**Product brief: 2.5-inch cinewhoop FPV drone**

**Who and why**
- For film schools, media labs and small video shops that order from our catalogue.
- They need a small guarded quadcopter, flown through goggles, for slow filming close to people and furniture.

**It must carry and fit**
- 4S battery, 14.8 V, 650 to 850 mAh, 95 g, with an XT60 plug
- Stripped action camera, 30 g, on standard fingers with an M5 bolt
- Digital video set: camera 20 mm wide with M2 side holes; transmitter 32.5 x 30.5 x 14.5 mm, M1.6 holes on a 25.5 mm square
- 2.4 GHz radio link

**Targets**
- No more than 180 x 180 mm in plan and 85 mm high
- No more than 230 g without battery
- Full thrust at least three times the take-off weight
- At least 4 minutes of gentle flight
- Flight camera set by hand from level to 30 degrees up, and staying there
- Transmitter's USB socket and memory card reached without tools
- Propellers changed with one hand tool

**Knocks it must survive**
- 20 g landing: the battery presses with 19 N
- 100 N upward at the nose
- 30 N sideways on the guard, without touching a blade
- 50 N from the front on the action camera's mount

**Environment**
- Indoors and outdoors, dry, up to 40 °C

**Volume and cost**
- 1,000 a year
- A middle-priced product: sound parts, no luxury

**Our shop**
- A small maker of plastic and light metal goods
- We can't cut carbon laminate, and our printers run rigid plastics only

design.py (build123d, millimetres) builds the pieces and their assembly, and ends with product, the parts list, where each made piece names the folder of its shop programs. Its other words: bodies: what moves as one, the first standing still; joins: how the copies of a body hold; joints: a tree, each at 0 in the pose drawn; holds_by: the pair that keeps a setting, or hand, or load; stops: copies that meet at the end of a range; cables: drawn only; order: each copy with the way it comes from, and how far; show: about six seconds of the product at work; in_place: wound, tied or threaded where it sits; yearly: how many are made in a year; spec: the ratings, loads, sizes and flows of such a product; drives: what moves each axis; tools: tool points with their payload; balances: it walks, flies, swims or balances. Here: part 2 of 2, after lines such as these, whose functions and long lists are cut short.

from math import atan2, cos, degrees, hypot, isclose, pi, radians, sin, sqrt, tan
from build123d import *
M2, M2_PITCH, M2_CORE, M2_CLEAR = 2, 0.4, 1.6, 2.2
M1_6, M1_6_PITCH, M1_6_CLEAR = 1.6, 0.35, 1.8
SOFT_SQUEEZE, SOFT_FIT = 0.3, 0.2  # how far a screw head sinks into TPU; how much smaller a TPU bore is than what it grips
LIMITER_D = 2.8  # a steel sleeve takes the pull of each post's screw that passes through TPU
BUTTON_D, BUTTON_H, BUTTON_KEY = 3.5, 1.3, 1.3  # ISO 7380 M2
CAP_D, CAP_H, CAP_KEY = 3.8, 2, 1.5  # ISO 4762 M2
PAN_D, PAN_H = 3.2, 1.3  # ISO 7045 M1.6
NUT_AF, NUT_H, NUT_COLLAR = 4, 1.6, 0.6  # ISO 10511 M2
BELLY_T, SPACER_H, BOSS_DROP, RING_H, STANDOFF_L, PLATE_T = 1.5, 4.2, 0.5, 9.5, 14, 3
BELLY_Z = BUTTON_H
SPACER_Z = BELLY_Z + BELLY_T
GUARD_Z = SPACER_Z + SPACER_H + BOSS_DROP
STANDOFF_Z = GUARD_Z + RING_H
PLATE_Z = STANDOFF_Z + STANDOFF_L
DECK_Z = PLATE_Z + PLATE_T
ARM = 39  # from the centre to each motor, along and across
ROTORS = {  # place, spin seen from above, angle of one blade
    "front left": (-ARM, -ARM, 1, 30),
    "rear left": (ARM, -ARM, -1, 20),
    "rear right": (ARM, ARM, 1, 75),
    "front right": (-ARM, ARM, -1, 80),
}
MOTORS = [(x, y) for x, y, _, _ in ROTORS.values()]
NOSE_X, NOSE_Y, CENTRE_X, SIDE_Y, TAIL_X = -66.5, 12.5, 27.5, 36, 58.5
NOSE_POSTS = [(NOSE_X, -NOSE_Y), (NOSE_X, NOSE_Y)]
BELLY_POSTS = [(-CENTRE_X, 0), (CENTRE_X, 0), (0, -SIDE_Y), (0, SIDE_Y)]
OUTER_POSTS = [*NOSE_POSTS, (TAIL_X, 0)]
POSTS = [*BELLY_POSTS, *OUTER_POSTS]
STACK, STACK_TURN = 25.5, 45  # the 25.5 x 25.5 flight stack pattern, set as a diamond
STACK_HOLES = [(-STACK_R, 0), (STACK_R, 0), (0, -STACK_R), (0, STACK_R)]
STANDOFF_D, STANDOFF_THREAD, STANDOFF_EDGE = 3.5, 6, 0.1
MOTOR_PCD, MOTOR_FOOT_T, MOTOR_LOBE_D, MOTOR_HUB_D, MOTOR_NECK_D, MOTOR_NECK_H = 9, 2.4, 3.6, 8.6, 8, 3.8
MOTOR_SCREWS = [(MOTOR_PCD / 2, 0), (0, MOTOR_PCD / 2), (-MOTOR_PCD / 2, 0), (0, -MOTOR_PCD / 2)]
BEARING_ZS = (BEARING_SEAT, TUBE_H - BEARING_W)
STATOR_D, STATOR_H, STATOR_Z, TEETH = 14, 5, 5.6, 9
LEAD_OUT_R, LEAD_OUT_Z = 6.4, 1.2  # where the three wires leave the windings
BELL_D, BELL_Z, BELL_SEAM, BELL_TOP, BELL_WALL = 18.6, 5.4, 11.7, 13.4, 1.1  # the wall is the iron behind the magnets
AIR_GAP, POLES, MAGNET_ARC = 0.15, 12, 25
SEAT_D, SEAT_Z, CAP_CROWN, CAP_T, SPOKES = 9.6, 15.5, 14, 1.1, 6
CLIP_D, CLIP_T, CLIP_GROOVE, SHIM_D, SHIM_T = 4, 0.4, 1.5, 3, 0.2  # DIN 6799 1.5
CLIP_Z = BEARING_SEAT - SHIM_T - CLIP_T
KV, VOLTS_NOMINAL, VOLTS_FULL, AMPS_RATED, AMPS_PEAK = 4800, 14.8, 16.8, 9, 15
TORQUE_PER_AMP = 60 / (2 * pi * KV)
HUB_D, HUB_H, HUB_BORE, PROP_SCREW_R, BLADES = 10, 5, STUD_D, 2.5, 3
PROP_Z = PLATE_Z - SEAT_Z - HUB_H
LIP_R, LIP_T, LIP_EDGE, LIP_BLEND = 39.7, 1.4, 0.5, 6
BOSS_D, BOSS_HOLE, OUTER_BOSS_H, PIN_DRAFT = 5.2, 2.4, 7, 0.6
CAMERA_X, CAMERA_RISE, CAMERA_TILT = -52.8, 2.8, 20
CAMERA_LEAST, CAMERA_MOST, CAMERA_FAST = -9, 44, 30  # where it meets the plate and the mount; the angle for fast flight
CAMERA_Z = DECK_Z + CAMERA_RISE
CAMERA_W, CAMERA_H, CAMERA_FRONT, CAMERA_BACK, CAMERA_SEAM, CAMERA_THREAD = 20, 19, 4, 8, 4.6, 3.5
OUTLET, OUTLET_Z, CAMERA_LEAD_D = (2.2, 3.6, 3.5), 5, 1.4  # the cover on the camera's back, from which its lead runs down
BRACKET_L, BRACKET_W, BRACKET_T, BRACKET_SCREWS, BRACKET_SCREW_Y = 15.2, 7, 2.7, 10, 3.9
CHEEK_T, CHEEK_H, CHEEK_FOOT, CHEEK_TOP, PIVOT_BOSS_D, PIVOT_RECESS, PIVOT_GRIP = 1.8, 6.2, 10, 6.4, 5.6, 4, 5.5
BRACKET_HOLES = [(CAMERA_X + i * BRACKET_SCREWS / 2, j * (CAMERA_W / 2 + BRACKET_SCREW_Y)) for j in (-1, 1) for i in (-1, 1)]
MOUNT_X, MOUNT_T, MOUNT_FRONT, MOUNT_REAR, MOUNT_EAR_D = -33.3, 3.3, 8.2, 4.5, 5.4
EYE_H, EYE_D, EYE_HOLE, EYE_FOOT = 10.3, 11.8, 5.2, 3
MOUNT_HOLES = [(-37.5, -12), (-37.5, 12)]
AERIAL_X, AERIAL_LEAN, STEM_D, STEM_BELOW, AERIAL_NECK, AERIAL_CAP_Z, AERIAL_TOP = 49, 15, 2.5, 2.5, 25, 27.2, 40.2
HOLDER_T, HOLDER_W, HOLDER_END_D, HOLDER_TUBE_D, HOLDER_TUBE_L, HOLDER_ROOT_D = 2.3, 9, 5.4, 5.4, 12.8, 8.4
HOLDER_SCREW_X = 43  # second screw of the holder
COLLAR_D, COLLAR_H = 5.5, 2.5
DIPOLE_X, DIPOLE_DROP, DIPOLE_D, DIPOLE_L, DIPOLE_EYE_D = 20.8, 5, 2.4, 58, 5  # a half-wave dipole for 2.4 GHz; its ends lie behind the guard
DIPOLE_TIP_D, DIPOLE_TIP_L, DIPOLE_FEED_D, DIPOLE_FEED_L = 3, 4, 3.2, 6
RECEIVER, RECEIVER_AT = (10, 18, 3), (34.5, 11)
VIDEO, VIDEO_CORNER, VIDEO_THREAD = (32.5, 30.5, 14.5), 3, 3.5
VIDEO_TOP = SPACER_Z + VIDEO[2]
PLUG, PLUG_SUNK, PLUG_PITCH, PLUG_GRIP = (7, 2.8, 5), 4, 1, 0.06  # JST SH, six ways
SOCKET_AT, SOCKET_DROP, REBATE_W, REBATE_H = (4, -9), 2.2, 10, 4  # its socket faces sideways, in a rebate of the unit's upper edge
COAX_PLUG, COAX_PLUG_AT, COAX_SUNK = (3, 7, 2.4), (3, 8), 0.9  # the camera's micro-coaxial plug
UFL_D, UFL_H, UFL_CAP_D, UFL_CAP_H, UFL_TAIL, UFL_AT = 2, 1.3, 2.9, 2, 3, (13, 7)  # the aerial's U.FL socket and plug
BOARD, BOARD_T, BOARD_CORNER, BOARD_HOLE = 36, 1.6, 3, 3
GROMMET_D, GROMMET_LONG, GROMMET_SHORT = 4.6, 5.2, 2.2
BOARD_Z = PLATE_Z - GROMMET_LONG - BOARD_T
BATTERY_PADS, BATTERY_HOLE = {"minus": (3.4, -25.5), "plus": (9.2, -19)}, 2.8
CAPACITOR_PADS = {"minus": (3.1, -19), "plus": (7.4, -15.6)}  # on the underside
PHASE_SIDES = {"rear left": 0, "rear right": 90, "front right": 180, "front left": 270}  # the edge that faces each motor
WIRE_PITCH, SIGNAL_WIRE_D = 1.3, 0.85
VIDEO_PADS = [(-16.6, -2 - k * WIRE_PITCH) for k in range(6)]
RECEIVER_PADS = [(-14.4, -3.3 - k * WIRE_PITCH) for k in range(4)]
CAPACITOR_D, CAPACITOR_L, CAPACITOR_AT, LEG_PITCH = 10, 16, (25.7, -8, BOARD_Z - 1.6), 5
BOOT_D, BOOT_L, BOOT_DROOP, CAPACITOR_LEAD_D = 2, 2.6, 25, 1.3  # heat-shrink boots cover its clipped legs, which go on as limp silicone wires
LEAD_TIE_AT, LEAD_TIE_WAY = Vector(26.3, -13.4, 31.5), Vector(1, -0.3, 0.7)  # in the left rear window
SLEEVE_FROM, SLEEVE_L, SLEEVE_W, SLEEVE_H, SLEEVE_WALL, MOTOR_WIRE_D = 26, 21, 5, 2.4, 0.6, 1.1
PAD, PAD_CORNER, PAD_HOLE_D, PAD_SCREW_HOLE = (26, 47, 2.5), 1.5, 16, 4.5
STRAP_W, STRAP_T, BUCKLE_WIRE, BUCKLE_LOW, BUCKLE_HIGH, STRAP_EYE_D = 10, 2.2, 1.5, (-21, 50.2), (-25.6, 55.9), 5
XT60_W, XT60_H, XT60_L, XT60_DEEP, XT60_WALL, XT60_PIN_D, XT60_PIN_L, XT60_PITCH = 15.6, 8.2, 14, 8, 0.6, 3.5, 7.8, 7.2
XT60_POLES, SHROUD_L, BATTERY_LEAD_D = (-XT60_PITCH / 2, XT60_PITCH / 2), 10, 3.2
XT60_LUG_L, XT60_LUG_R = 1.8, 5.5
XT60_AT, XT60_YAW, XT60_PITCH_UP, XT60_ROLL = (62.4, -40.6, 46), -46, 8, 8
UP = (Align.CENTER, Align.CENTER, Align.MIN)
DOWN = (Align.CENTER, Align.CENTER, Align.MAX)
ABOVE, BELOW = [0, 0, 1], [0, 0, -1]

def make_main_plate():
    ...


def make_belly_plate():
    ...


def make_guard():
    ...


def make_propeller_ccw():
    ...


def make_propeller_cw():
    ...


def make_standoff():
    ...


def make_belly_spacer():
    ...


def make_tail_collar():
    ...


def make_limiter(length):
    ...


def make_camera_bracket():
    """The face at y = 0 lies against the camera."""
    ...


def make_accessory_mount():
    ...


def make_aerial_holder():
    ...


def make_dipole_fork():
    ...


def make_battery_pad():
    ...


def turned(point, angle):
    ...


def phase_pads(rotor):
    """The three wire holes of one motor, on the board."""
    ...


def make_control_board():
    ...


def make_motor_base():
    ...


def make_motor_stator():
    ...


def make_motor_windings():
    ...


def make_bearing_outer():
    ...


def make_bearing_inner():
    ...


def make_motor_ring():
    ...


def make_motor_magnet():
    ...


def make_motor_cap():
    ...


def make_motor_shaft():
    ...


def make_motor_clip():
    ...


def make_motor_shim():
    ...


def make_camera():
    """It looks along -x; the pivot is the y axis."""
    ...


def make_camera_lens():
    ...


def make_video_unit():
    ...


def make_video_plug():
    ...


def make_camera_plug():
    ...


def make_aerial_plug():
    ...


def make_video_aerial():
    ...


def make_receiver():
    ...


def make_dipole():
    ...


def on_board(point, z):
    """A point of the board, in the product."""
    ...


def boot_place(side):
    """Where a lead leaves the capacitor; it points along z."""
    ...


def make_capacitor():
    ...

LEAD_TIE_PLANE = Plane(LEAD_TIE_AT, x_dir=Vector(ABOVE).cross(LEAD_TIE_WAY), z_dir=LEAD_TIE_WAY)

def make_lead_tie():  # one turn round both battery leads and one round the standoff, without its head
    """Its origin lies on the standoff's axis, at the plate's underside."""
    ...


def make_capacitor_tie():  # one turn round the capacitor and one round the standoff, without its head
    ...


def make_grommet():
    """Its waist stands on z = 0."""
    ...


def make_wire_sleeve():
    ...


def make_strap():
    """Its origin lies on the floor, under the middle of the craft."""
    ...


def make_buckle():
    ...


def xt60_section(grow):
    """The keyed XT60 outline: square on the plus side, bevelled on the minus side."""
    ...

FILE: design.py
def pin_root():
    """The shouldered end of a pin, which the plug's body is moulded round."""
    with BuildPart() as root:
        Cylinder(XT60_PIN_D / 2, XT60_L - XT60_DEEP, align=DOWN)
        with Locations((0, 0, -2)):
            Cylinder(XT60_PIN_D / 2 + 0.5, 1.5, align=DOWN)
    return root.part


def plug_lugs():
    """Two round lugs on the body's narrow sides, which lock into the shroud."""
    with BuildPart() as lugs:
        extrude(Plane.YZ * xt60_section(0.45), amount=-XT60_LUG_L)
        with Locations((XT60_LUG_R - XT60_LUG_L + 0.1, 0, 0)):
            Cylinder(XT60_LUG_R, 2 * XT60_W, rotation=(90, 0, 0), mode=Mode.INTERSECT)
        Box(XT60_L, XT60_W - 2 * XT60_LUG_L, 2 * XT60_H, mode=Mode.SUBTRACT)
    return lugs.part


def make_plug_body():
    """Its mouth opens toward +x."""
    with BuildPart() as body:
        extrude(Plane.YZ * xt60_section(0), amount=XT60_L)
        extrude(Plane.YZ * xt60_section(0.45), amount=1.6)
        add(plug_lugs())
        extrude(Plane.YZ.offset(XT60_L) * xt60_section(-XT60_WALL), amount=-XT60_DEEP, mode=Mode.SUBTRACT)
        with Locations(*[Pos(XT60_L - XT60_DEEP, y, 0) * Rot(0, 90, 0) for y in XT60_POLES]):
            add(pin_root(), mode=Mode.SUBTRACT)
    return body.part


def make_plug_shroud():
    with BuildPart() as shroud:
        for x, less in ((0, -0.4), (-SHROUD_L, 0.8)):
            with BuildSketch(Plane.YZ.offset(x)):
                RectangleRounded(XT60_W - 2 * less, XT60_H - less + 0.3, 3)
        loft()
        fillet(shroud.faces().sort_by(Axis.X)[0].edges(), 0.8)
        with Locations((XT60_LUG_R - XT60_LUG_L + 0.1, 0, 0)):
            with Locations(*[(0, side * (XT60_W - XT60_LUG_L), 0) for side in (-1, 1)]):
                Cylinder(XT60_LUG_R, XT60_W, rotation=(90, 0, 0), mode=Mode.SUBTRACT)
    return shroud.part


def make_plug_pin():
    with BuildPart() as pin:
        Cylinder(XT60_PIN_D / 2, XT60_PIN_L, align=UP)
        fillet(pin.edges().group_by(Axis.Z)[-1], 0.6)
        with Locations((0, 0, XT60_PIN_L)):
            Cylinder(0.8, 9, mode=Mode.SUBTRACT)
            Box(XT60_PIN_D, 0.3, 9, mode=Mode.SUBTRACT)
            Box(0.3, XT60_PIN_D, 9, mode=Mode.SUBTRACT)
        add(pin_root())
    return pin.part


# ---- Screws and nuts


def shank(d, length):
    with BuildPart() as rod:
        Cylinder(d / 2, length, align=DOWN)
        chamfer(rod.edges().group_by(Axis.Z)[0], 0.12 * d)
    return rod.part


def make_button_screw(length):
    with BuildPart() as screw:
        with BuildSketch(Plane.XZ):
            with BuildLine():
                Polyline((1, BUTTON_H), (0, BUTTON_H), (0, 0), (BUTTON_D / 2, 0), (BUTTON_D / 2, 0.4))
                RadiusArc((1, BUTTON_H), (BUTTON_D / 2, 0.4), 1.1)
            make_face()
        revolve(axis=Axis.Z)
        add(shank(M2, length))
        with BuildSketch(Plane.XY.offset(BUTTON_H)):
            RegularPolygon(BUTTON_KEY / 2, 6, major_radius=False)
        extrude(amount=-0.8, mode=Mode.SUBTRACT)
    return screw.part


def make_cap_screw(length):
    with BuildPart() as screw:
        Cylinder(CAP_D / 2, CAP_H, align=UP)
        chamfer(screw.edges().group_by(Axis.Z)[-1], 0.2)
        add(shank(M2, length))
        with BuildSketch(Plane.XY.offset(CAP_H)):
            RegularPolygon(CAP_KEY / 2, 6, major_radius=False)
        extrude(amount=-1.1, mode=Mode.SUBTRACT)
    return screw.part


def make_pan_screw(length):
    with BuildPart() as screw:
        Cylinder(PAN_D / 2, PAN_H, align=UP)
        fillet(screw.edges().group_by(Axis.Z)[-1], 0.65)
        add(shank(M1_6, length))
        with Locations((0, 0, PAN_H)):
            Box(1.6, 0.4, 1.4, mode=Mode.SUBTRACT)
            Box(0.4, 1.6, 1.4, mode=Mode.SUBTRACT)
    return screw.part


def make_lock_nut():
    with BuildPart() as nut:
        with BuildSketch():
            RegularPolygon(NUT_AF / 2, 6, major_radius=False)
        extrude(amount=NUT_H)
        with Locations((0, 0, NUT_H)):
            Cone(1.9, 1.6, NUT_COLLAR, align=UP)
        Cylinder(M2 / 2, NUT_H + NUT_COLLAR, align=UP, mode=Mode.SUBTRACT)
    return nut.part


# ---- Places
FLIP = Rot(180, 0, 0)
STATOR_PLACES = [Pos(x, y, PLATE_Z) * Rot(0, 0, degrees(atan2(-y, -x)) + 45) * FLIP for x, y in MOTORS]
BELL_PLACES = [Pos(x, y, PLATE_Z) * Rot(0, 0, angle) * FLIP for x, y, _, angle in ROTORS.values()]
PROP_PLACES = [Pos(x, y, PROP_Z) * Rot(0, 0, angle) for x, y, _, angle in ROTORS.values()]
CAMERA_PLACE = Pos(CAMERA_X, 0, CAMERA_Z) * Rot(0, CAMERA_TILT, 0)
AERIAL_PLACE = Pos(AERIAL_X, 0, DECK_Z) * Rot(0, AERIAL_LEAN, 0)
XT60_PLACE = Pos(*XT60_AT) * Rot(0, 0, XT60_YAW) * Rot(0, -XT60_PITCH_UP, 0) * Rot(XT60_ROLL, 0, 0)
VIDEO_PLACE = Pos(0, 0, VIDEO_TOP) * Rot(0, 0, STACK_TURN)  # the middle of the video unit's top
VIDEO_PLUG_PLACE = VIDEO_PLACE * Pos(SOCKET_AT[0], SOCKET_AT[1] + PLUG_SUNK, -SOCKET_DROP) * Rot(90, 0, 0)
MOUNT_SEAT, HOLDER_SEAT = MOUNT_T - SOFT_SQUEEZE, HOLDER_T - SOFT_SQUEEZE  # the screw heads' heights over the plate, and the sleeves' lengths
BUCKLE_LEAN = degrees(atan2(BUCKLE_HIGH[1] - BUCKLE_LOW[1], BUCKLE_HIGH[0] - BUCKLE_LOW[0]))

if __name__ == "__main__":
    standoff, spacer, bracket, grommet, sleeve = make_standoff(), make_belly_spacer(), make_camera_bracket(), make_grommet(), make_wire_sleeve()
    prop_ccw, prop_cw, plug_pin = make_propeller_ccw(), make_propeller_cw(), make_plug_pin()
    base, stator, windings, outer_ring, inner_ring = make_motor_base(), make_motor_stator(), make_motor_windings(), make_bearing_outer(), make_bearing_inner()
    flux_ring, magnet, cap, shaft, clip, shim = make_motor_ring(), make_motor_magnet(), make_motor_cap(), make_motor_shaft(), make_motor_clip(), make_motor_shim()
    button = {length: make_button_screw(length) for length in (5, 8, 10, 12, 16, 20)}
    cap_screw = {length: make_cap_screw(length) for length in (8, 10)}
    pan_screw, nut = make_pan_screw(4), make_lock_nut()
    assembly = Compound(children=[
        Pos(0, 0, PLATE_Z) * make_main_plate(),  # Main plate-1
        Pos(0, 0, GUARD_Z) * make_guard(),  # Guard-1
        Pos(0, 0, BELLY_Z) * make_belly_plate(),  # Belly plate-1
        *[Pos(x, y, STANDOFF_Z) * standoff for x, y in POSTS],  # Standoff
        *[Pos(x, y, SPACER_Z) * spacer for x, y in BELLY_POSTS],  # Belly spacer
        *[place * base for place in STATOR_PLACES],  # Motor base
        *[place * stator for place in STATOR_PLACES],  # Motor stator
        *[place * windings for place in STATOR_PLACES],  # Motor windings
        *[place * Pos(0, 0, z) * outer_ring for place in STATOR_PLACES for z in BEARING_ZS],  # Bearing outer ring
        *[place * Pos(0, 0, z) * inner_ring for place in BELL_PLACES for z in BEARING_ZS],  # Bearing inner ring
        *[place * flux_ring for place in BELL_PLACES],  # Motor flux ring
        *[place * Rot(0, 0, k * 360 / POLES) * magnet for place in BELL_PLACES for k in range(POLES)],  # Motor magnet
        *[place * cap for place in BELL_PLACES],  # Motor cap
        *[place * shaft for place in BELL_PLACES],  # Motor shaft
        *[place * clip for place in BELL_PLACES],  # Motor clip
        *[place * Pos(0, 0, CLIP_Z + CLIP_T) * shim for place in BELL_PLACES],  # Motor shim
        *[place * prop_ccw for place in PROP_PLACES[0::2]],  # Propeller CCW
        *[place * prop_cw for place in PROP_PLACES[1::2]],  # Propeller CW
        *[place * Pos(x, 0, 0) * FLIP * cap_screw[8] for place in PROP_PLACES for x in (-PROP_SCREW_R, PROP_SCREW_R)],  # Propeller screw
        *[Pos(x + u, y + v, DECK_Z) * button[5] for x, y in MOTORS for u, v in MOTOR_SCREWS],  # Motor screw
        *[Rot(0, 0, degrees(atan2(y, x))) * Pos(SLEEVE_FROM, 0, PLATE_Z - SLEEVE_H / 2) * sleeve for x, y in MOTORS],  # Wire sleeve
        Pos(0, 0, BOARD_Z) * Rot(0, 0, STACK_TURN) * make_control_board(),  # Control board-1
        *[Pos(x, y, BOARD_Z) * grommet for x, y in STACK_HOLES],  # Grommet
        *[Pos(x, y, DECK_Z) * button[16] for x, y in STACK_HOLES],  # Board screw
        *[Pos(x, y, BOARD_Z - GROMMET_SHORT) * FLIP * nut for x, y in STACK_HOLES],  # Board nut
        Pos(*CAPACITOR_AT) * make_capacitor(),  # Capacitor-1
        Pos(CENTRE_X, 0, CAPACITOR_AT[2]) * make_capacitor_tie(),  # Capacitor tie-1
        Pos(CENTRE_X, 0, PLATE_Z) * make_lead_tie(),  # Lead tie-1
        Pos(*RECEIVER_AT, PLATE_Z) * make_receiver(),  # Receiver-1
        CAMERA_PLACE * make_camera(),  # Camera-1
        CAMERA_PLACE * make_camera_lens(),  # Camera lens-1
        *[Pos(CAMERA_X, 0, DECK_Z) * Rot(0, 0, turn) * Pos(0, CAMERA_W / 2, 0) * bracket for turn in (180, 0)],  # Camera bracket
        *[CAMERA_PLACE * Rot(turn, 0, 0) * Pos(0, 0, CAMERA_W / 2 + PIVOT_GRIP) * button[8] for turn in (90, -90)],  # Camera screw
        *[Pos(x, y, DECK_Z + BRACKET_T - SOFT_SQUEEZE) * cap_screw[8] for x, y in BRACKET_HOLES],  # Bracket screw
        Pos(MOUNT_X, 0, DECK_Z) * make_accessory_mount(),  # Accessory mount-1
        *[Pos(x, y, DECK_Z + MOUNT_SEAT) * cap_screw[10] for x, y in MOUNT_HOLES],  # Mount screw
        Pos(-CENTRE_X, 0, DECK_Z) * make_limiter(MOUNT_SEAT),  # Mount sleeve-1
        Pos(-CENTRE_X, 0, DECK_Z + MOUNT_SEAT) * button[10],  # Mount rear screw-1
        Pos(AERIAL_X, 0, DECK_Z) * make_aerial_holder(),  # Aerial holder-1
        Pos(TAIL_X, 0, DECK_Z) * make_limiter(HOLDER_SEAT),  # Holder sleeve-1
        Pos(TAIL_X, 0, DECK_Z + HOLDER_SEAT) * cap_screw[10],  # Tail screw-1
        Pos(HOLDER_SCREW_X, 0, DECK_Z + HOLDER_SEAT) * button[8],  # Holder screw-1
        *[Pos(x, y, PLATE_Z) * FLIP * nut for x, y in (*BRACKET_HOLES, *MOUNT_HOLES, (HOLDER_SCREW_X, 0))],  # Deck nut
        *[Pos(x, y, DECK_Z) * cap_screw[8] for x, y in (*BELLY_POSTS[1:], *NOSE_POSTS)],  # Standoff screw
        AERIAL_PLACE * make_video_aerial(),  # Video aerial-1
        Pos(TAIL_X, 0, PLATE_Z - COLLAR_H) * make_tail_collar(),  # Tail collar-1
        Pos(TAIL_X, 0, STANDOFF_Z) * make_dipole_fork(),  # Dipole fork-1
        Pos(TAIL_X + DIPOLE_X, 0, STANDOFF_Z - DIPOLE_DROP) * make_dipole(),  # Dipole-1
        *[Pos(x, y, STANDOFF_Z - OUTER_BOSS_H) * FLIP * button[12] for x, y in OUTER_POSTS],  # Guard screw
        *[Pos(x, y, BELLY_Z) * FLIP * button[20] for x, y in BELLY_POSTS],  # Belly screw
        Pos(0, 0, SPACER_Z) * Rot(0, 0, STACK_TURN) * make_video_unit(),  # Video unit-1
        VIDEO_PLUG_PLACE * make_video_plug(),  # Video plug-1
        VIDEO_PLACE * Pos(*COAX_PLUG_AT, -COAX_SUNK) * make_camera_plug(),  # Camera plug-1
        VIDEO_PLACE * Pos(*UFL_AT) * make_aerial_plug(),  # Aerial plug-1
        *[Pos(x, y, BELLY_Z) * FLIP * pan_screw for x, y in STACK_HOLES],  # Video screw
        Pos(0, 0, DECK_Z) * make_battery_pad(),  # Battery pad-1
        Location() * make_strap(),  # Battery strap-1
        Pos(BUCKLE_LOW[0], 0, BUCKLE_LOW[1]) * Rot(0, -BUCKLE_LEAN, 0) * make_buckle(),  # Strap buckle-1
        XT60_PLACE * make_plug_body(),  # Battery plug-1
        XT60_PLACE * make_plug_shroud(),  # Plug shroud-1
        *[XT60_PLACE * Pos(XT60_L - XT60_DEEP, y, 0) * Rot(0, 90, 0) * plug_pin for y in XT60_POLES],  # Plug pin
    ])


# ---- The product


def made(folder, material, finish, **more):
    return {"folder": folder, "material": material, "finish": finish, **more}


def bought(name, material, finish, grams, **more):
    return {"bought": name, "material": material, "finish": finish, "grams": grams, **more}


def tapped(start, end, d=M2, pitch=M2_PITCH):
    return {"male": False, "d": d, "pitch": pitch, "from": list(start), "to": list(end)}


def button_screw(length, finish, more=""):
    thread = {"male": True, "d": M2, "pitch": M2_PITCH, "from": [0, 0, 0], "to": [0, 0, -length]}
    return bought(f"button head socket screw M2 x {length}, 1.3 hex key{more}", "steel", finish, round(0.06 + 0.02 * length, 2), threads=[thread])


def copies(name, *numbers):
    return [f"{name}-{n}" for n in numbers]


def run(name, count, index=0):
    """The index-th lot of count copies."""
    return copies(name, *range(index * count + 1, (index + 1) * count + 1))


def fixed_parts(k):
    return [*run("Motor base", 1, k), *run("Motor stator", 1, k), *run("Motor windings", 1, k), *run("Bearing outer ring", 2, k)]


def turning_parts(k):
    singles = [f"Motor {name}-{k + 1}" for name in ("cap", "shaft", "flux ring", "clip", "shim")]
    return [*singles, *run("Bearing inner ring", 2, k), *run("Motor magnet", POLES, k)]


PROPELLERS = ["Propeller CCW-1", "Propeller CW-1", "Propeller CCW-2", "Propeller CW-2"]
MOTOR = "brushless outrunner motor 1405, 4800 KV, 16.8 V 15 A, shaft 1.5"
PROPELLER = "three-blade propeller 63 mm, pitch 38, T-mount 1.5"
CAMERA = "HD FPV camera, O3 type, 20 mm, 4K, with coaxial lead"
STRAP = "hook-and-loop battery strap 10 mm with wire buckle"
XT60 = "XT60H battery plug 60 A, male, with shroud"
PLATE_METAL, PLATE_FINISH = "aluminium 7075-T6", "#2e2e31 anodised aluminium"
SOFT = "TPU"  # 95 Shore A
PRINTED = "ASA"
LOCKED = ", with a nylon thread lock patch"  # on every screw without a lock nut; it holds the guard's screws, which are only nipped up
BLACK, BRIGHT, DARK = "#1c1c1e plastic", "stainless steel", "blackened steel"
INSULATION = {"black": "#1c1c1e", "red": "#d8282c", "white": "#e8e8e8", "grey": "#8b8e93", "brown": "#6b3d26", "yellow": "#e0c020"}


def through(body, point, way):
    return [body, list(Vector(point)), list(Vector(way).normalized())]


def lead(d, colour, *points):
    """A lead on the frame, through (point, direction) pairs."""
    return {"d": d, "finish": f"{INSULATION[colour]} rubber", "through": [through("frame", *p) for p in points]}


def motor_wires(rotor):
    edge = PHASE_SIDES[rotor]
    inward, z = on_board(turned((0, 1), edge), 0), PLATE_Z - LEAD_OUT_Z
    wires = []
    for k, pad in enumerate(phase_pads(rotor)):
        along = lambda r: on_board(turned(((k - 1) * (MOTOR_WIRE_D + 0.1), -r), edge), z)
        end = on_board(pad, BOARD_Z + BOARD_T)
        way = (Vector(end.X, end.Y, z) - along(SLEEVE_FROM - 2.5)).normalized()
        crest = Vector(end.X, end.Y, z) - way * (z - end.Z)
        wires.append(lead(MOTOR_WIRE_D, "black", (along(ARM * sqrt(2) - LEAD_OUT_R), inward), (along(SLEEVE_FROM), inward), (crest, way), (end, BELOW)))
    return wires


def battery_lead(pole, colour, side, *beyond):
    """From its pad, through the tie and up out of the window."""
    start = on_board(BATTERY_PADS[pole], BOARD_Z + BOARD_T + BATTERY_LEAD_D / 2)
    tied = LEAD_TIE_PLANE.from_local_coords((side * BATTERY_LEAD_D / 2, 0))
    chord = (tied - start).normalized()
    heading = chord * 2 * chord.dot(LEAD_TIE_PLANE.z_dir) - LEAD_TIE_PLANE.z_dir
    end = (XT60_PLACE * Pos(-SHROUD_L, side * XT60_PITCH / 2, 0)).position
    return lead(BATTERY_LEAD_D, colour, (start, heading), (tied, LEAD_TIE_WAY), *beyond, (end, XT60_PLACE.x_axis.direction))


def capacitor_lead(pole, colour, side):
    """It hangs in a bow, so that the board floats free of the tied capacitor."""
    boot = Pos(*CAPACITOR_AT) * boot_place(side) * Pos(0, 0, BOOT_L)
    return lead(CAPACITOR_LEAD_D, colour, (boot.position, boot.z_axis.direction), (on_board(CAPACITOR_PADS[pole], BOARD_Z), (-1, 0, 1.5)))


def twisted(middle, heading, radius, turn):
    """A wire's place and direction in a twisted lead."""
    aside = Vector(ABOVE).cross(Vector(heading)).normalized()
    return Vector(middle) + (aside * cos(radians(turn)) + Vector(ABOVE) * sin(radians(turn))) * radius, heading


def over_video(x, y, height, heading):
    """A point over the video unit and a direction, both given along the unit's sides."""
    return on_board((x, y), VIDEO_TOP + height), on_board(heading[:2], heading[2])


def spare_turn(centre, radius, start, high, low):
    """One turn of a lead, lying on the video unit. With its spare length each lead stays plugged in while the belly hangs 30 mm below its place."""
    turns = [(start + 45 * k, high + (low - high) * k / 8) for k in range(9)]
    return [over_video(*[c + r for c, r in zip(centre, turned((radius, 0), angle))], height, (*turned((0, 1), angle), 0)) for angle, height in turns]


def video_wire(k, colour):
    """Its spare length lies in an S on the video unit."""
    end = VIDEO_PLUG_PLACE * Pos((k - 2.5) * PLUG_PITCH, 0, PLUG[2])
    out, bend = end.z_axis.direction, 3.1 * SIGNAL_WIRE_D
    way = ((-12, -8.5, 2.2, (1, -0.5, -0.3)), (-7.5, -9.8, 1.5, (1, 0, 0)), (-3.6, -6, 1.5, (0, 1, 0)), (-3.6, -2, 1.5, (0, 1, 0)), (0.2, 1.8, 1.7, (1, 0, 0.1)), (4, -2, 2.5, (0, -1, 0.1)))
    return lead(SIGNAL_WIRE_D, colour, (on_board(VIDEO_PADS[k], BOARD_Z), on_board((0.4, -0.2), -1)), *[twisted(*over_video(*point), 0.9, 60 * k + 40 * n) for n, point in enumerate(way)],
                (end.position + Vector(0, 0, 2 * bend), out), (end.position + out * bend + Vector(0, 0, bend), BELOW), (end.position, -out))


def receiver_wire(k, colour):
    end = Vector(RECEIVER_AT[0] - RECEIVER[0] / 2, RECEIVER_AT[1] + (k - 1.5) * WIRE_PITCH, PLATE_Z - RECEIVER[2] / 2)
    way = (((-1, -8, 21.4), (1, 0.8, 0)), ((6, -1, 21.5), (1, 1, 0)), ((13, 6, 21.6), (1, 0.8, 0.1)), ((21, 10.5, 23.2), (1, 0.2, 0.7)))
    return lead(SIGNAL_WIRE_D, colour, (on_board(RECEIVER_PADS[k], BOARD_Z), (0.3, 0, -1)),
                *[twisted(*point, 0.6, 90 * k + 120 * n) for n, point in enumerate(way)], (end, (1, 0, 0.2)))


def dipole_lead():
    """Its spare length is wound twice round the tail standoff."""
    r, top, fall = 3.7, PLATE_Z - COLLAR_H - 0.7, 1.6
    coil = [((TAIL_X + r * sin(a), r * cos(a), top - fall * a / (2 * pi)), (cos(a), -sin(a), -fall / (2 * pi * r))) for a in (k * pi / 4 for k in range(17))]
    start = (RECEIVER_AT[0] + RECEIVER[0] / 2, RECEIVER_AT[1] - 4, PLATE_Z - RECEIVER[2] / 2)
    end = (TAIL_X + DIPOLE_X, 0, STANDOFF_Z - DIPOLE_DROP + DIPOLE_FEED_D / 2)
    return lead(1.1, "black", (start, (1, 0, 0)), *coil, ((70, 2, 21.6), (1, -0.2, -0.35)), (end, (0.6, 0, -1)))


def camera_lead():
    start = (CAMERA_PLACE * Pos(CAMERA_BACK + OUTLET[0] / 2, 0, OUTLET_Z)).position
    x, y = COAX_PLUG_AT
    cable = lead(CAMERA_LEAD_D, "black", ((-43.6, 0, 31), (0.1, 0, -1)), ((-41.5, -1.5, 24), (0.5, -0.3, -1)), ((-33, -4.2, 19), (1, -0.1, -0.1)), ((-21, -5.4, 18.8), (1, 0, 0)),
                 *spare_turn((-5, 9.6), 4.4, -90, 0.8, 2.2), over_video(x - COAX_PLUG[0] / 2, y - 2.5, CAMERA_LEAD_D / 2, (1, 0, 0)))
    cable["through"].insert(0, through("camera", start, -CAMERA_PLACE.z_axis.direction))
    return cable


def aerial_lead():
    x, y = UFL_AT
    return lead(1.1, "black", ((AERIAL_PLACE * Pos(0, 0, -STEM_BELOW)).position, -AERIAL_PLACE.z_axis.direction), ((40, 2.5, 21), (-1, 0.3, -0.4)), ((22, 4.8, 18.6), (-1, 0.1, -0.1)),
                *spare_turn((x - 3.5, -2), 3.5, 0, 0.6, 1.8), over_video(x, y - UFL_TAIL, UFL_CAP_H - UFL_H / 2, (0, 1, 0)))


product = {
    "name": "2.5-inch cinewhoop",
    "yearly": 1000,
    "pieces": {
        "Main plate": made("main_plate", PLATE_METAL, PLATE_FINISH),
        "Belly plate": made("belly_plate", PLATE_METAL, PLATE_FINISH),
        "Guard": made("guard", "PC", "#0a8cf5 clear plastic"),
        "Standoff": made("standoff", "aluminium 6061-T6", "#56646e anodised aluminium", threads=[tapped((0, 0, 0), (0, 0, STANDOFF_THREAD)), tapped((0, 0, STANDOFF_L), (0, 0, STANDOFF_L - STANDOFF_THREAD))]),
        "Belly spacer": made("belly_spacer", PRINTED, BLACK),
        "Camera bracket": made("camera_bracket", SOFT, BLACK),
        "Accessory mount": made("accessory_mount", SOFT, BLACK),
        "Aerial holder": made("aerial_holder", SOFT, BLACK),
        "Tail collar": made("tail_collar", SOFT, BLACK),
        "Dipole fork": made("dipole_fork", SOFT, BLACK),
        "Battery pad": made("battery_pad", "rubber", "#e2e3e6 rubber"),
        "Control board": made("control_board", "FR4", "black plastic"),
        "Motor base": bought(MOTOR, "aluminium 7075", "black anodised", 0.9, threads=[tapped((x, y, 0), (x, y, MOTOR_FOOT_T)) for x, y in MOTOR_SCREWS]),
        "Motor stator": bought(MOTOR, "silicon steel", "#4d6b45 paint", 2.3),
        "Motor windings": bought(MOTOR, "copper", "copper", 2.2),
        "Bearing outer ring": bought(MOTOR, "bearing steel", "steel", 0.14),
        "Bearing inner ring": bought(MOTOR, "bearing steel", "steel", 0.05),
        "Motor flux ring": bought(MOTOR, "steel", "#25282c paint", 2.1),
        "Motor magnet": bought(MOTOR, "neodymium magnet", "nickel", 0.15),
        "Motor cap": bought(MOTOR, "aluminium 7075", "#25282c paint", 1.0, threads=[tapped((x, 0, SEAT_Z), (x, 0, BELL_TOP - CAP_T)) for x in (-PROP_SCREW_R, PROP_SCREW_R)]),
        "Motor shaft": bought(MOTOR, "stainless steel 420", "steel", 0.42),
        "Motor clip": bought(MOTOR, "spring steel", DARK, 0.03),
        "Motor shim": bought(MOTOR, "brass", "brass", 0.007),
        "Propeller CCW": bought(f"{PROPELLER}, anticlockwise", "PC", "#3a3d43 plastic", 1.1),
        "Propeller CW": bought(f"{PROPELLER}, clockwise", "PC", "#3a3d43 plastic", 1.1),
        "Wire sleeve": bought("heat-shrink sleeve 5 mm, flat, with adhesive tape", "polyolefin", BLACK, 0.15),
        "Grommet": bought("silicone damping grommet M2 for a 3 mm board hole", "silicone", "#e8641e rubber", 0.12),
        "Capacitor": bought("low-ESR electrolytic capacitor 470 uF 35 V, 10 x 16, with sleeved silicone leads", "aluminium", "#c9cacd paint", 2),
        "Capacitor tie": bought("cable tie 2.5 x 100", "PA6", "white plastic", 0.1, flexible=True),
        "Lead tie": bought("cable tie 2.5 x 100", "PA6", BLACK, 0.1, flexible=True),
        "Receiver": bought("ELRS 2.4 GHz nano receiver 5 V 0.5 W, sleeved", "FR4", BLACK, 1),
        "Dipole": bought("2.4 GHz T dipole aerial with coaxial lead", "sleeved wire", BLACK, 0.8),
        "Camera": bought(CAMERA, "aluminium", "#38383b paint", 7.6, threads=[tapped((0, s * CAMERA_W / 2, 0), (0, s * (CAMERA_W / 2 - CAMERA_THREAD), 0)) for s in (-1, 1)]),
        "Camera lens": bought(CAMERA, "glass", "#10141c plastic", 0.7),
        "Video unit": bought("digital HD video transmitter, O3 type, 7.4 to 26.4 V 9 W", "aluminium", "#4a4b4f paint", 28.1,
                             threads=[tapped((i * STACK / 2, j * STACK / 2, 0), (i * STACK / 2, j * STACK / 2, VIDEO_THREAD), M1_6, M1_6_PITCH) for i in (-1, 1) for j in (-1, 1)]),
        "Video plug": bought("JST SH plug, 6 ways, 1 A", "PA6", "white plastic", 0.1),
        "Camera plug": bought("micro-coaxial plug, on the camera's lead", "LCP", "nickel", 0.05),
        "Aerial plug": bought("U.FL plug, on the aerial's lead", "brass", "gold", 0.03),
        "Video aerial": bought("5.8 GHz video aerial with coaxial stem", "ABS", "#2c2c2e plastic", 3),
        "Battery strap": bought(STRAP, "fabric", "#19191b fabric", 3, flexible=True),
        "Strap buckle": bought(STRAP, "steel", "nickel", 0.5),
        "Battery plug": bought(XT60, "PA6", "#4b4d52 plastic", 1.5),
        "Plug shroud": bought(XT60, "PA6", "#7d8087 plastic", 0.8),
        "Plug pin": bought(XT60, "brass", "gold", 1),
        "Mount sleeve": bought(f"spacer sleeve for M2, {LIMITER_D} x {MOUNT_SEAT:g}", "stainless steel 304", BRIGHT, 0.06),
        "Holder sleeve": bought(f"spacer sleeve for M2, {LIMITER_D} x {HOLDER_SEAT:g}", "stainless steel 304", BRIGHT, 0.04),
        "Motor screw": button_screw(5, DARK, LOCKED),
        "Camera screw": button_screw(8, DARK, LOCKED),
        "Holder screw": button_screw(8, DARK),
        "Mount rear screw": button_screw(10, DARK, LOCKED),
        "Guard screw": button_screw(12, BRIGHT, LOCKED),
        "Board screw": button_screw(16, DARK),
        "Belly screw": button_screw(20, BRIGHT, LOCKED),

        "Propeller screw": {"bought": "ISO4762 M2x8", "finish": DARK},  # with the lock patch too
        "Standoff screw": {"bought": "ISO4762 M2x8", "finish": BRIGHT},  # with the lock patch too
        "Bracket screw": {"bought": "ISO4762 M2x8", "finish": BRIGHT},
        "Mount screw": {"bought": "ISO4762 M2x10", "finish": BRIGHT},
        "Tail screw": {"bought": "ISO4762 M2x10", "finish": BRIGHT},  # with the lock patch too
        "Video screw": {"bought": "ISO7045 M1.6x4", "finish": DARK},  # with the lock patch too
        "Board nut": {"bought": "ISO10511 M2", "finish": BRIGHT},
        "Deck nut": {"bought": "ISO10511 M2", "finish": BRIGHT},
    },
    "bodies": {
        "frame": ["Main plate-1"],
        **{f"{name} rotor": [*turning_parts(k), PROPELLERS[k], *run("Propeller screw", 2, k)] for k, name in enumerate(ROTORS)},
        "camera": ["Camera-1", "Camera lens-1", *run("Camera screw", 2)],  # its screws are its trunnions, and turn with it
    },
    "joins": [
        ["Battery pad-1", "Main plate-1", "glue"],  # self-adhesive
        ["Receiver-1", "Main plate-1", "glue"],  # double-sided tape, as under the wire sleeves
        *[[sleeve_copy, "Main plate-1", "glue"] for sleeve_copy in run("Wire sleeve", 4)],
        ["Capacitor tie-1", "Capacitor-1", "tie"],
        ["Capacitor tie-1", "Standoff-2", "tie"],
        ["Lead tie-1", "Standoff-2", "tie"],
        ["Video aerial-1", "Aerial holder-1", "press"],
        ["Holder sleeve-1", "Aerial holder-1", "press"],
        ["Mount sleeve-1", "Accessory mount-1", "press"],
        ["Tail collar-1", "Standoff-7", "press"],
        ["Dipole fork-1", "Standoff-7", "press"],
        ["Dipole-1", "Dipole fork-1", "snap"],
        *[[f"{name} plug-1", "Video unit-1", "press"] for name in ("Video", "Camera", "Aerial")],  # the plugs' own friction bumps
    ],
    "joints": [
        *[{"name": f"{name} rotor", "type": "hinge", "on": "frame", "moves": f"{name} rotor", "at": [x, y, PLATE_Z - STATOR_Z], "axis": [0, 0, spin]} for name, (x, y, spin, _) in ROTORS.items()],
        {"name": "camera tilt", "type": "hinge", "on": "frame", "moves": "camera", "at": [CAMERA_X, 0, CAMERA_Z], "axis": [0, 1, 0],
         "range": [CAMERA_LEAST - CAMERA_TILT, CAMERA_MOST - CAMERA_TILT], "holds_by": ["Camera screw-1", "Camera bracket-1"]},
    ],
    "stops": [{"joint": "camera tilt", "at": CAMERA_LEAST - CAMERA_TILT, "between": ["Camera-1", "Main plate-1"]},
              {"joint": "camera tilt", "at": CAMERA_MOST - CAMERA_TILT, "between": ["Camera-1", "Accessory mount-1"]}],
    "drives": [{"joint": f"{name} rotor", "by": [f"Motor stator-{k + 1}", f"Motor flux ring-{k + 1}"], "rated": round(AMPS_RATED * TORQUE_PER_AMP, 3),
                "peak": round(AMPS_PEAK * TORQUE_PER_AMP, 3), "speed": KV * VOLTS_NOMINAL * 6} for k, name in enumerate(ROTORS)],  # speed without load
    "tools": [{"on": "Battery pad-1", "at": [0, 0, DECK_Z + PAD[2]], "payload_kg": 0.095}, {"on": "Accessory mount-1", "at": [MOUNT_X, 0, DECK_Z + EYE_H], "payload_kg": 0.03}],
    "balances": True,
    # Rails. Battery: 4S pack on the XT60, 14.8 V (16.8 V full), 60 A peak, two 14 AWG leads to the board's tab; 470 uF and an 18 V suppressor across it, a shunt in its minus lead.
    #   As on all such craft there is no fuse: the XT60's key guards against reversal, and the controller warns of a low pack.
    #   10 V, 0.1 A: a regulator on the battery rail, for the four gate drivers.
    #   5 V, 1 A: the board's step-down converter or USB, each through its own diode, for the receiver and the next regulator.
    #   3.3 V, 0.6 A: that regulator, for the controllers, the gyro and the log memory.
    #   USB: a TVS array at the socket guards its two data lines and its 5 V.
    # Motors: each 15 A peak, from its own gate driver and six MOSFETs on the board, by three 24 AWG wires. Back-EMF gives the rotor's place, and the bridge brakes.
    # Video unit: battery rail, 0.6 A, with serial data and SBUS, by six wires; it feeds the camera and the video aerial by their coaxial leads.
    # Receiver: 5 V, 0.1 A, and serial data, by four wires; its dipole by a coaxial lead. Gyro, battery voltage and current: on the board.
    # Motor and battery wires end on their pads, where their bared cores go on through the holes; the dipole's plug is left out
    # Stop: the radio's disarm command or a lost link turns all four bridges off; pulling the XT60 cuts every rail.
    "cables": [
        *[wire for name in ROTORS for wire in motor_wires(name)],
        battery_lead("minus", "black", -1, ((41, -24.8, 40.2), (1, -0.9, 0.45))),
        battery_lead("plus", "red", 1, ((36, -16.6, 38.8), (1, -0.65, 0.55)), ((46, -23.4, 42.2), (1, -0.8, 0.25))),
        capacitor_lead("minus", "black", -1),
        capacitor_lead("plus", "red", 1),
        *[video_wire(k, colour) for k, colour in enumerate(("red", "black", "white", "grey", "brown", "yellow"))],
        *[receiver_wire(k, colour) for k, colour in enumerate(("black", "red", "white", "yellow"))],
        camera_lead(),
        aerial_lead(),
        dipole_lead(),
    ],
    "order": [
        {"put": ["Main plate-1"]},
        *[{"put": [*fixed_parts(k), *turning_parts(k), *run("Wire sleeve", 1, k)], "from": BELOW, "travel": 25} for k in range(4)],  # each with the sleeve on its wires
        {"put": run("Motor screw", 16), "from": ABOVE, "travel": 10},
        {"put": ["Receiver-1"], "from": BELOW, "travel": 20},
        {"group": "board", "steps": [  # on the bench, preheated and open on both faces, it first takes the two battery leads and the video and receiver wires
            {"put": ["Control board-1"]},
            {"put": run("Grommet", 4), "from": ABOVE, "travel": 10},
        ]},
        {"put": ["@board"], "from": BELOW, "travel": 25},  # the battery leads' free ends go through the left rear window, and the motor wires' ends through their holes
        {"put": run("Board screw", 4), "from": ABOVE, "travel": 20},
        {"put": run("Board nut", 4), "from": BELOW, "travel": 15},  # with the plate upturned, the motor wires are then soldered on the board's open underside
        {"put": ["Capacitor-1"], "from": BELOW, "travel": 20},  # and so are its leads
        {"put": ["Battery plug-1", "Plug shroud-1", *run("Plug pin", 2)], "from": list(XT60_PLACE.x_axis.direction), "travel": 30},  # soldered onto the leads' free ends
        {"group": "nose", "steps": [
            {"put": ["Camera-1", "Camera lens-1"]},
            *[{"put": [f"{name}-{n}"], "from": [0, side, 0], "travel": 15} for n, side in ((1, -1), (2, 1)) for name in ("Camera bracket", "Camera screw")],
        ]},
        {"put": ["@nose"], "from": ABOVE, "travel": 25},
        {"group": "mount", "steps": [{"put": ["Accessory mount-1"]}, {"put": ["Mount sleeve-1"], "from": BELOW, "travel": 10}]},
        {"put": ["@mount"], "from": ABOVE, "travel": 25},
        {"group": "holder", "steps": [{"put": ["Aerial holder-1"]}, {"put": ["Holder sleeve-1"], "from": BELOW, "travel": 10}]},
        {"put": ["@holder"], "from": ABOVE, "travel": 25},
        {"put": [*run("Bracket screw", 4), *run("Mount screw", 2), "Holder screw-1"], "from": ABOVE, "travel": 25},
        {"put": run("Deck nut", 7), "from": BELOW, "travel": 25},
        {"put": run("Standoff", 7), "from": BELOW, "travel": 25},
        {"put": [*run("Standoff screw", 5), "Mount rear screw-1", "Tail screw-1"], "from": ABOVE, "travel": 25},
        {"put": ["Video aerial-1"], "from": list(AERIAL_PLACE.z_axis.direction), "travel": 20},  # its lead goes first, plug ahead, through the holder and the plate
        {"put": ["Lead tie-1", "Capacitor tie-1"], "in_place": "tied"},
        {"put": ["Tail collar-1"], "from": BELOW, "travel": 20},
        {"put": ["Dipole fork-1"], "from": BELOW, "travel": 15},
        {"put": ["Dipole-1"], "from": BELOW, "travel": 10},
        {"put": ["Guard-1"], "from": BELOW, "travel": 20},
        {"put": run("Guard screw", 3), "from": BELOW, "travel": 20},
        {"group": "belly", "steps": [
            {"put": ["Belly plate-1"]},
            {"put": ["Video unit-1"], "from": ABOVE, "travel": 10},
            {"put": run("Video screw", 4), "from": BELOW, "travel": 10},
            {"put": ["Video plug-1"], "from": list(VIDEO_PLUG_PLACE.z_axis.direction), "travel": 12},  # the three leads hang out through the guard's well
            {"put": ["Camera plug-1", "Aerial plug-1"], "from": ABOVE, "travel": 5},
        ]},
        {"put": run("Belly spacer", 4), "from": BELOW, "travel": 10},
        {"put": ["@belly"], "from": BELOW, "travel": 25},
        {"put": run("Belly screw", 4), "from": BELOW, "travel": 25},
        {"put": PROPELLERS, "from": BELOW, "travel": 20},
        {"put": run("Propeller screw", 8), "from": BELOW, "travel": 20},
        {"put": ["Battery pad-1"], "from": ABOVE, "travel": 20},
        {"put": ["Battery strap-1", "Strap buckle-1"], "in_place": "threaded"},
    ],
    "show": [
        {"move": {"camera tilt": -CAMERA_TILT}, "seconds": 0.8},
        {"move": {"camera tilt": CAMERA_FAST - CAMERA_TILT}, "seconds": 0.8},
        {"move": {"camera tilt": 0}, "seconds": 0.4},
        {"move": {f"{name} rotor": 360 for name in ROTORS}, "seconds": 1.2},
        {"move": {f"{name} rotor": 3600 for name in ROTORS}, "seconds": 3, "steady": True},
    ],
    "spec": {
        "size": [None, 2 * (ARM + LIP_R), 74], "volts": VOLTS_FULL,
        "grams": 197,
        "loads": [  # a rotor's full thrust, the pack at 20 g, and knocks on the nose, the guard and the accessory mount
            {"on": "Motor base-1", "newtons": 3.7, "way": ABOVE},
            {"on": "Main plate-1", "newtons": 19, "way": BELOW, "at": [0, PAD[1] / 3, DECK_Z]},
            {"on": "Main plate-1", "newtons": 100, "way": ABOVE, "at": [NOSE_X, NOSE_Y, PLATE_Z]},
            {"on": "Guard-1", "newtons": 30, "way": [0, 1, 0], "at": [ARM, -ARM - LIP_R, STANDOFF_Z - LIP_T / 2]},
            {"on": "Accessory mount-1", "newtons": 50, "way": [1, 0, 0], "at": [MOUNT_X - EYE_D / 2, 0, DECK_Z + EYE_H]},
        ],
    },
}
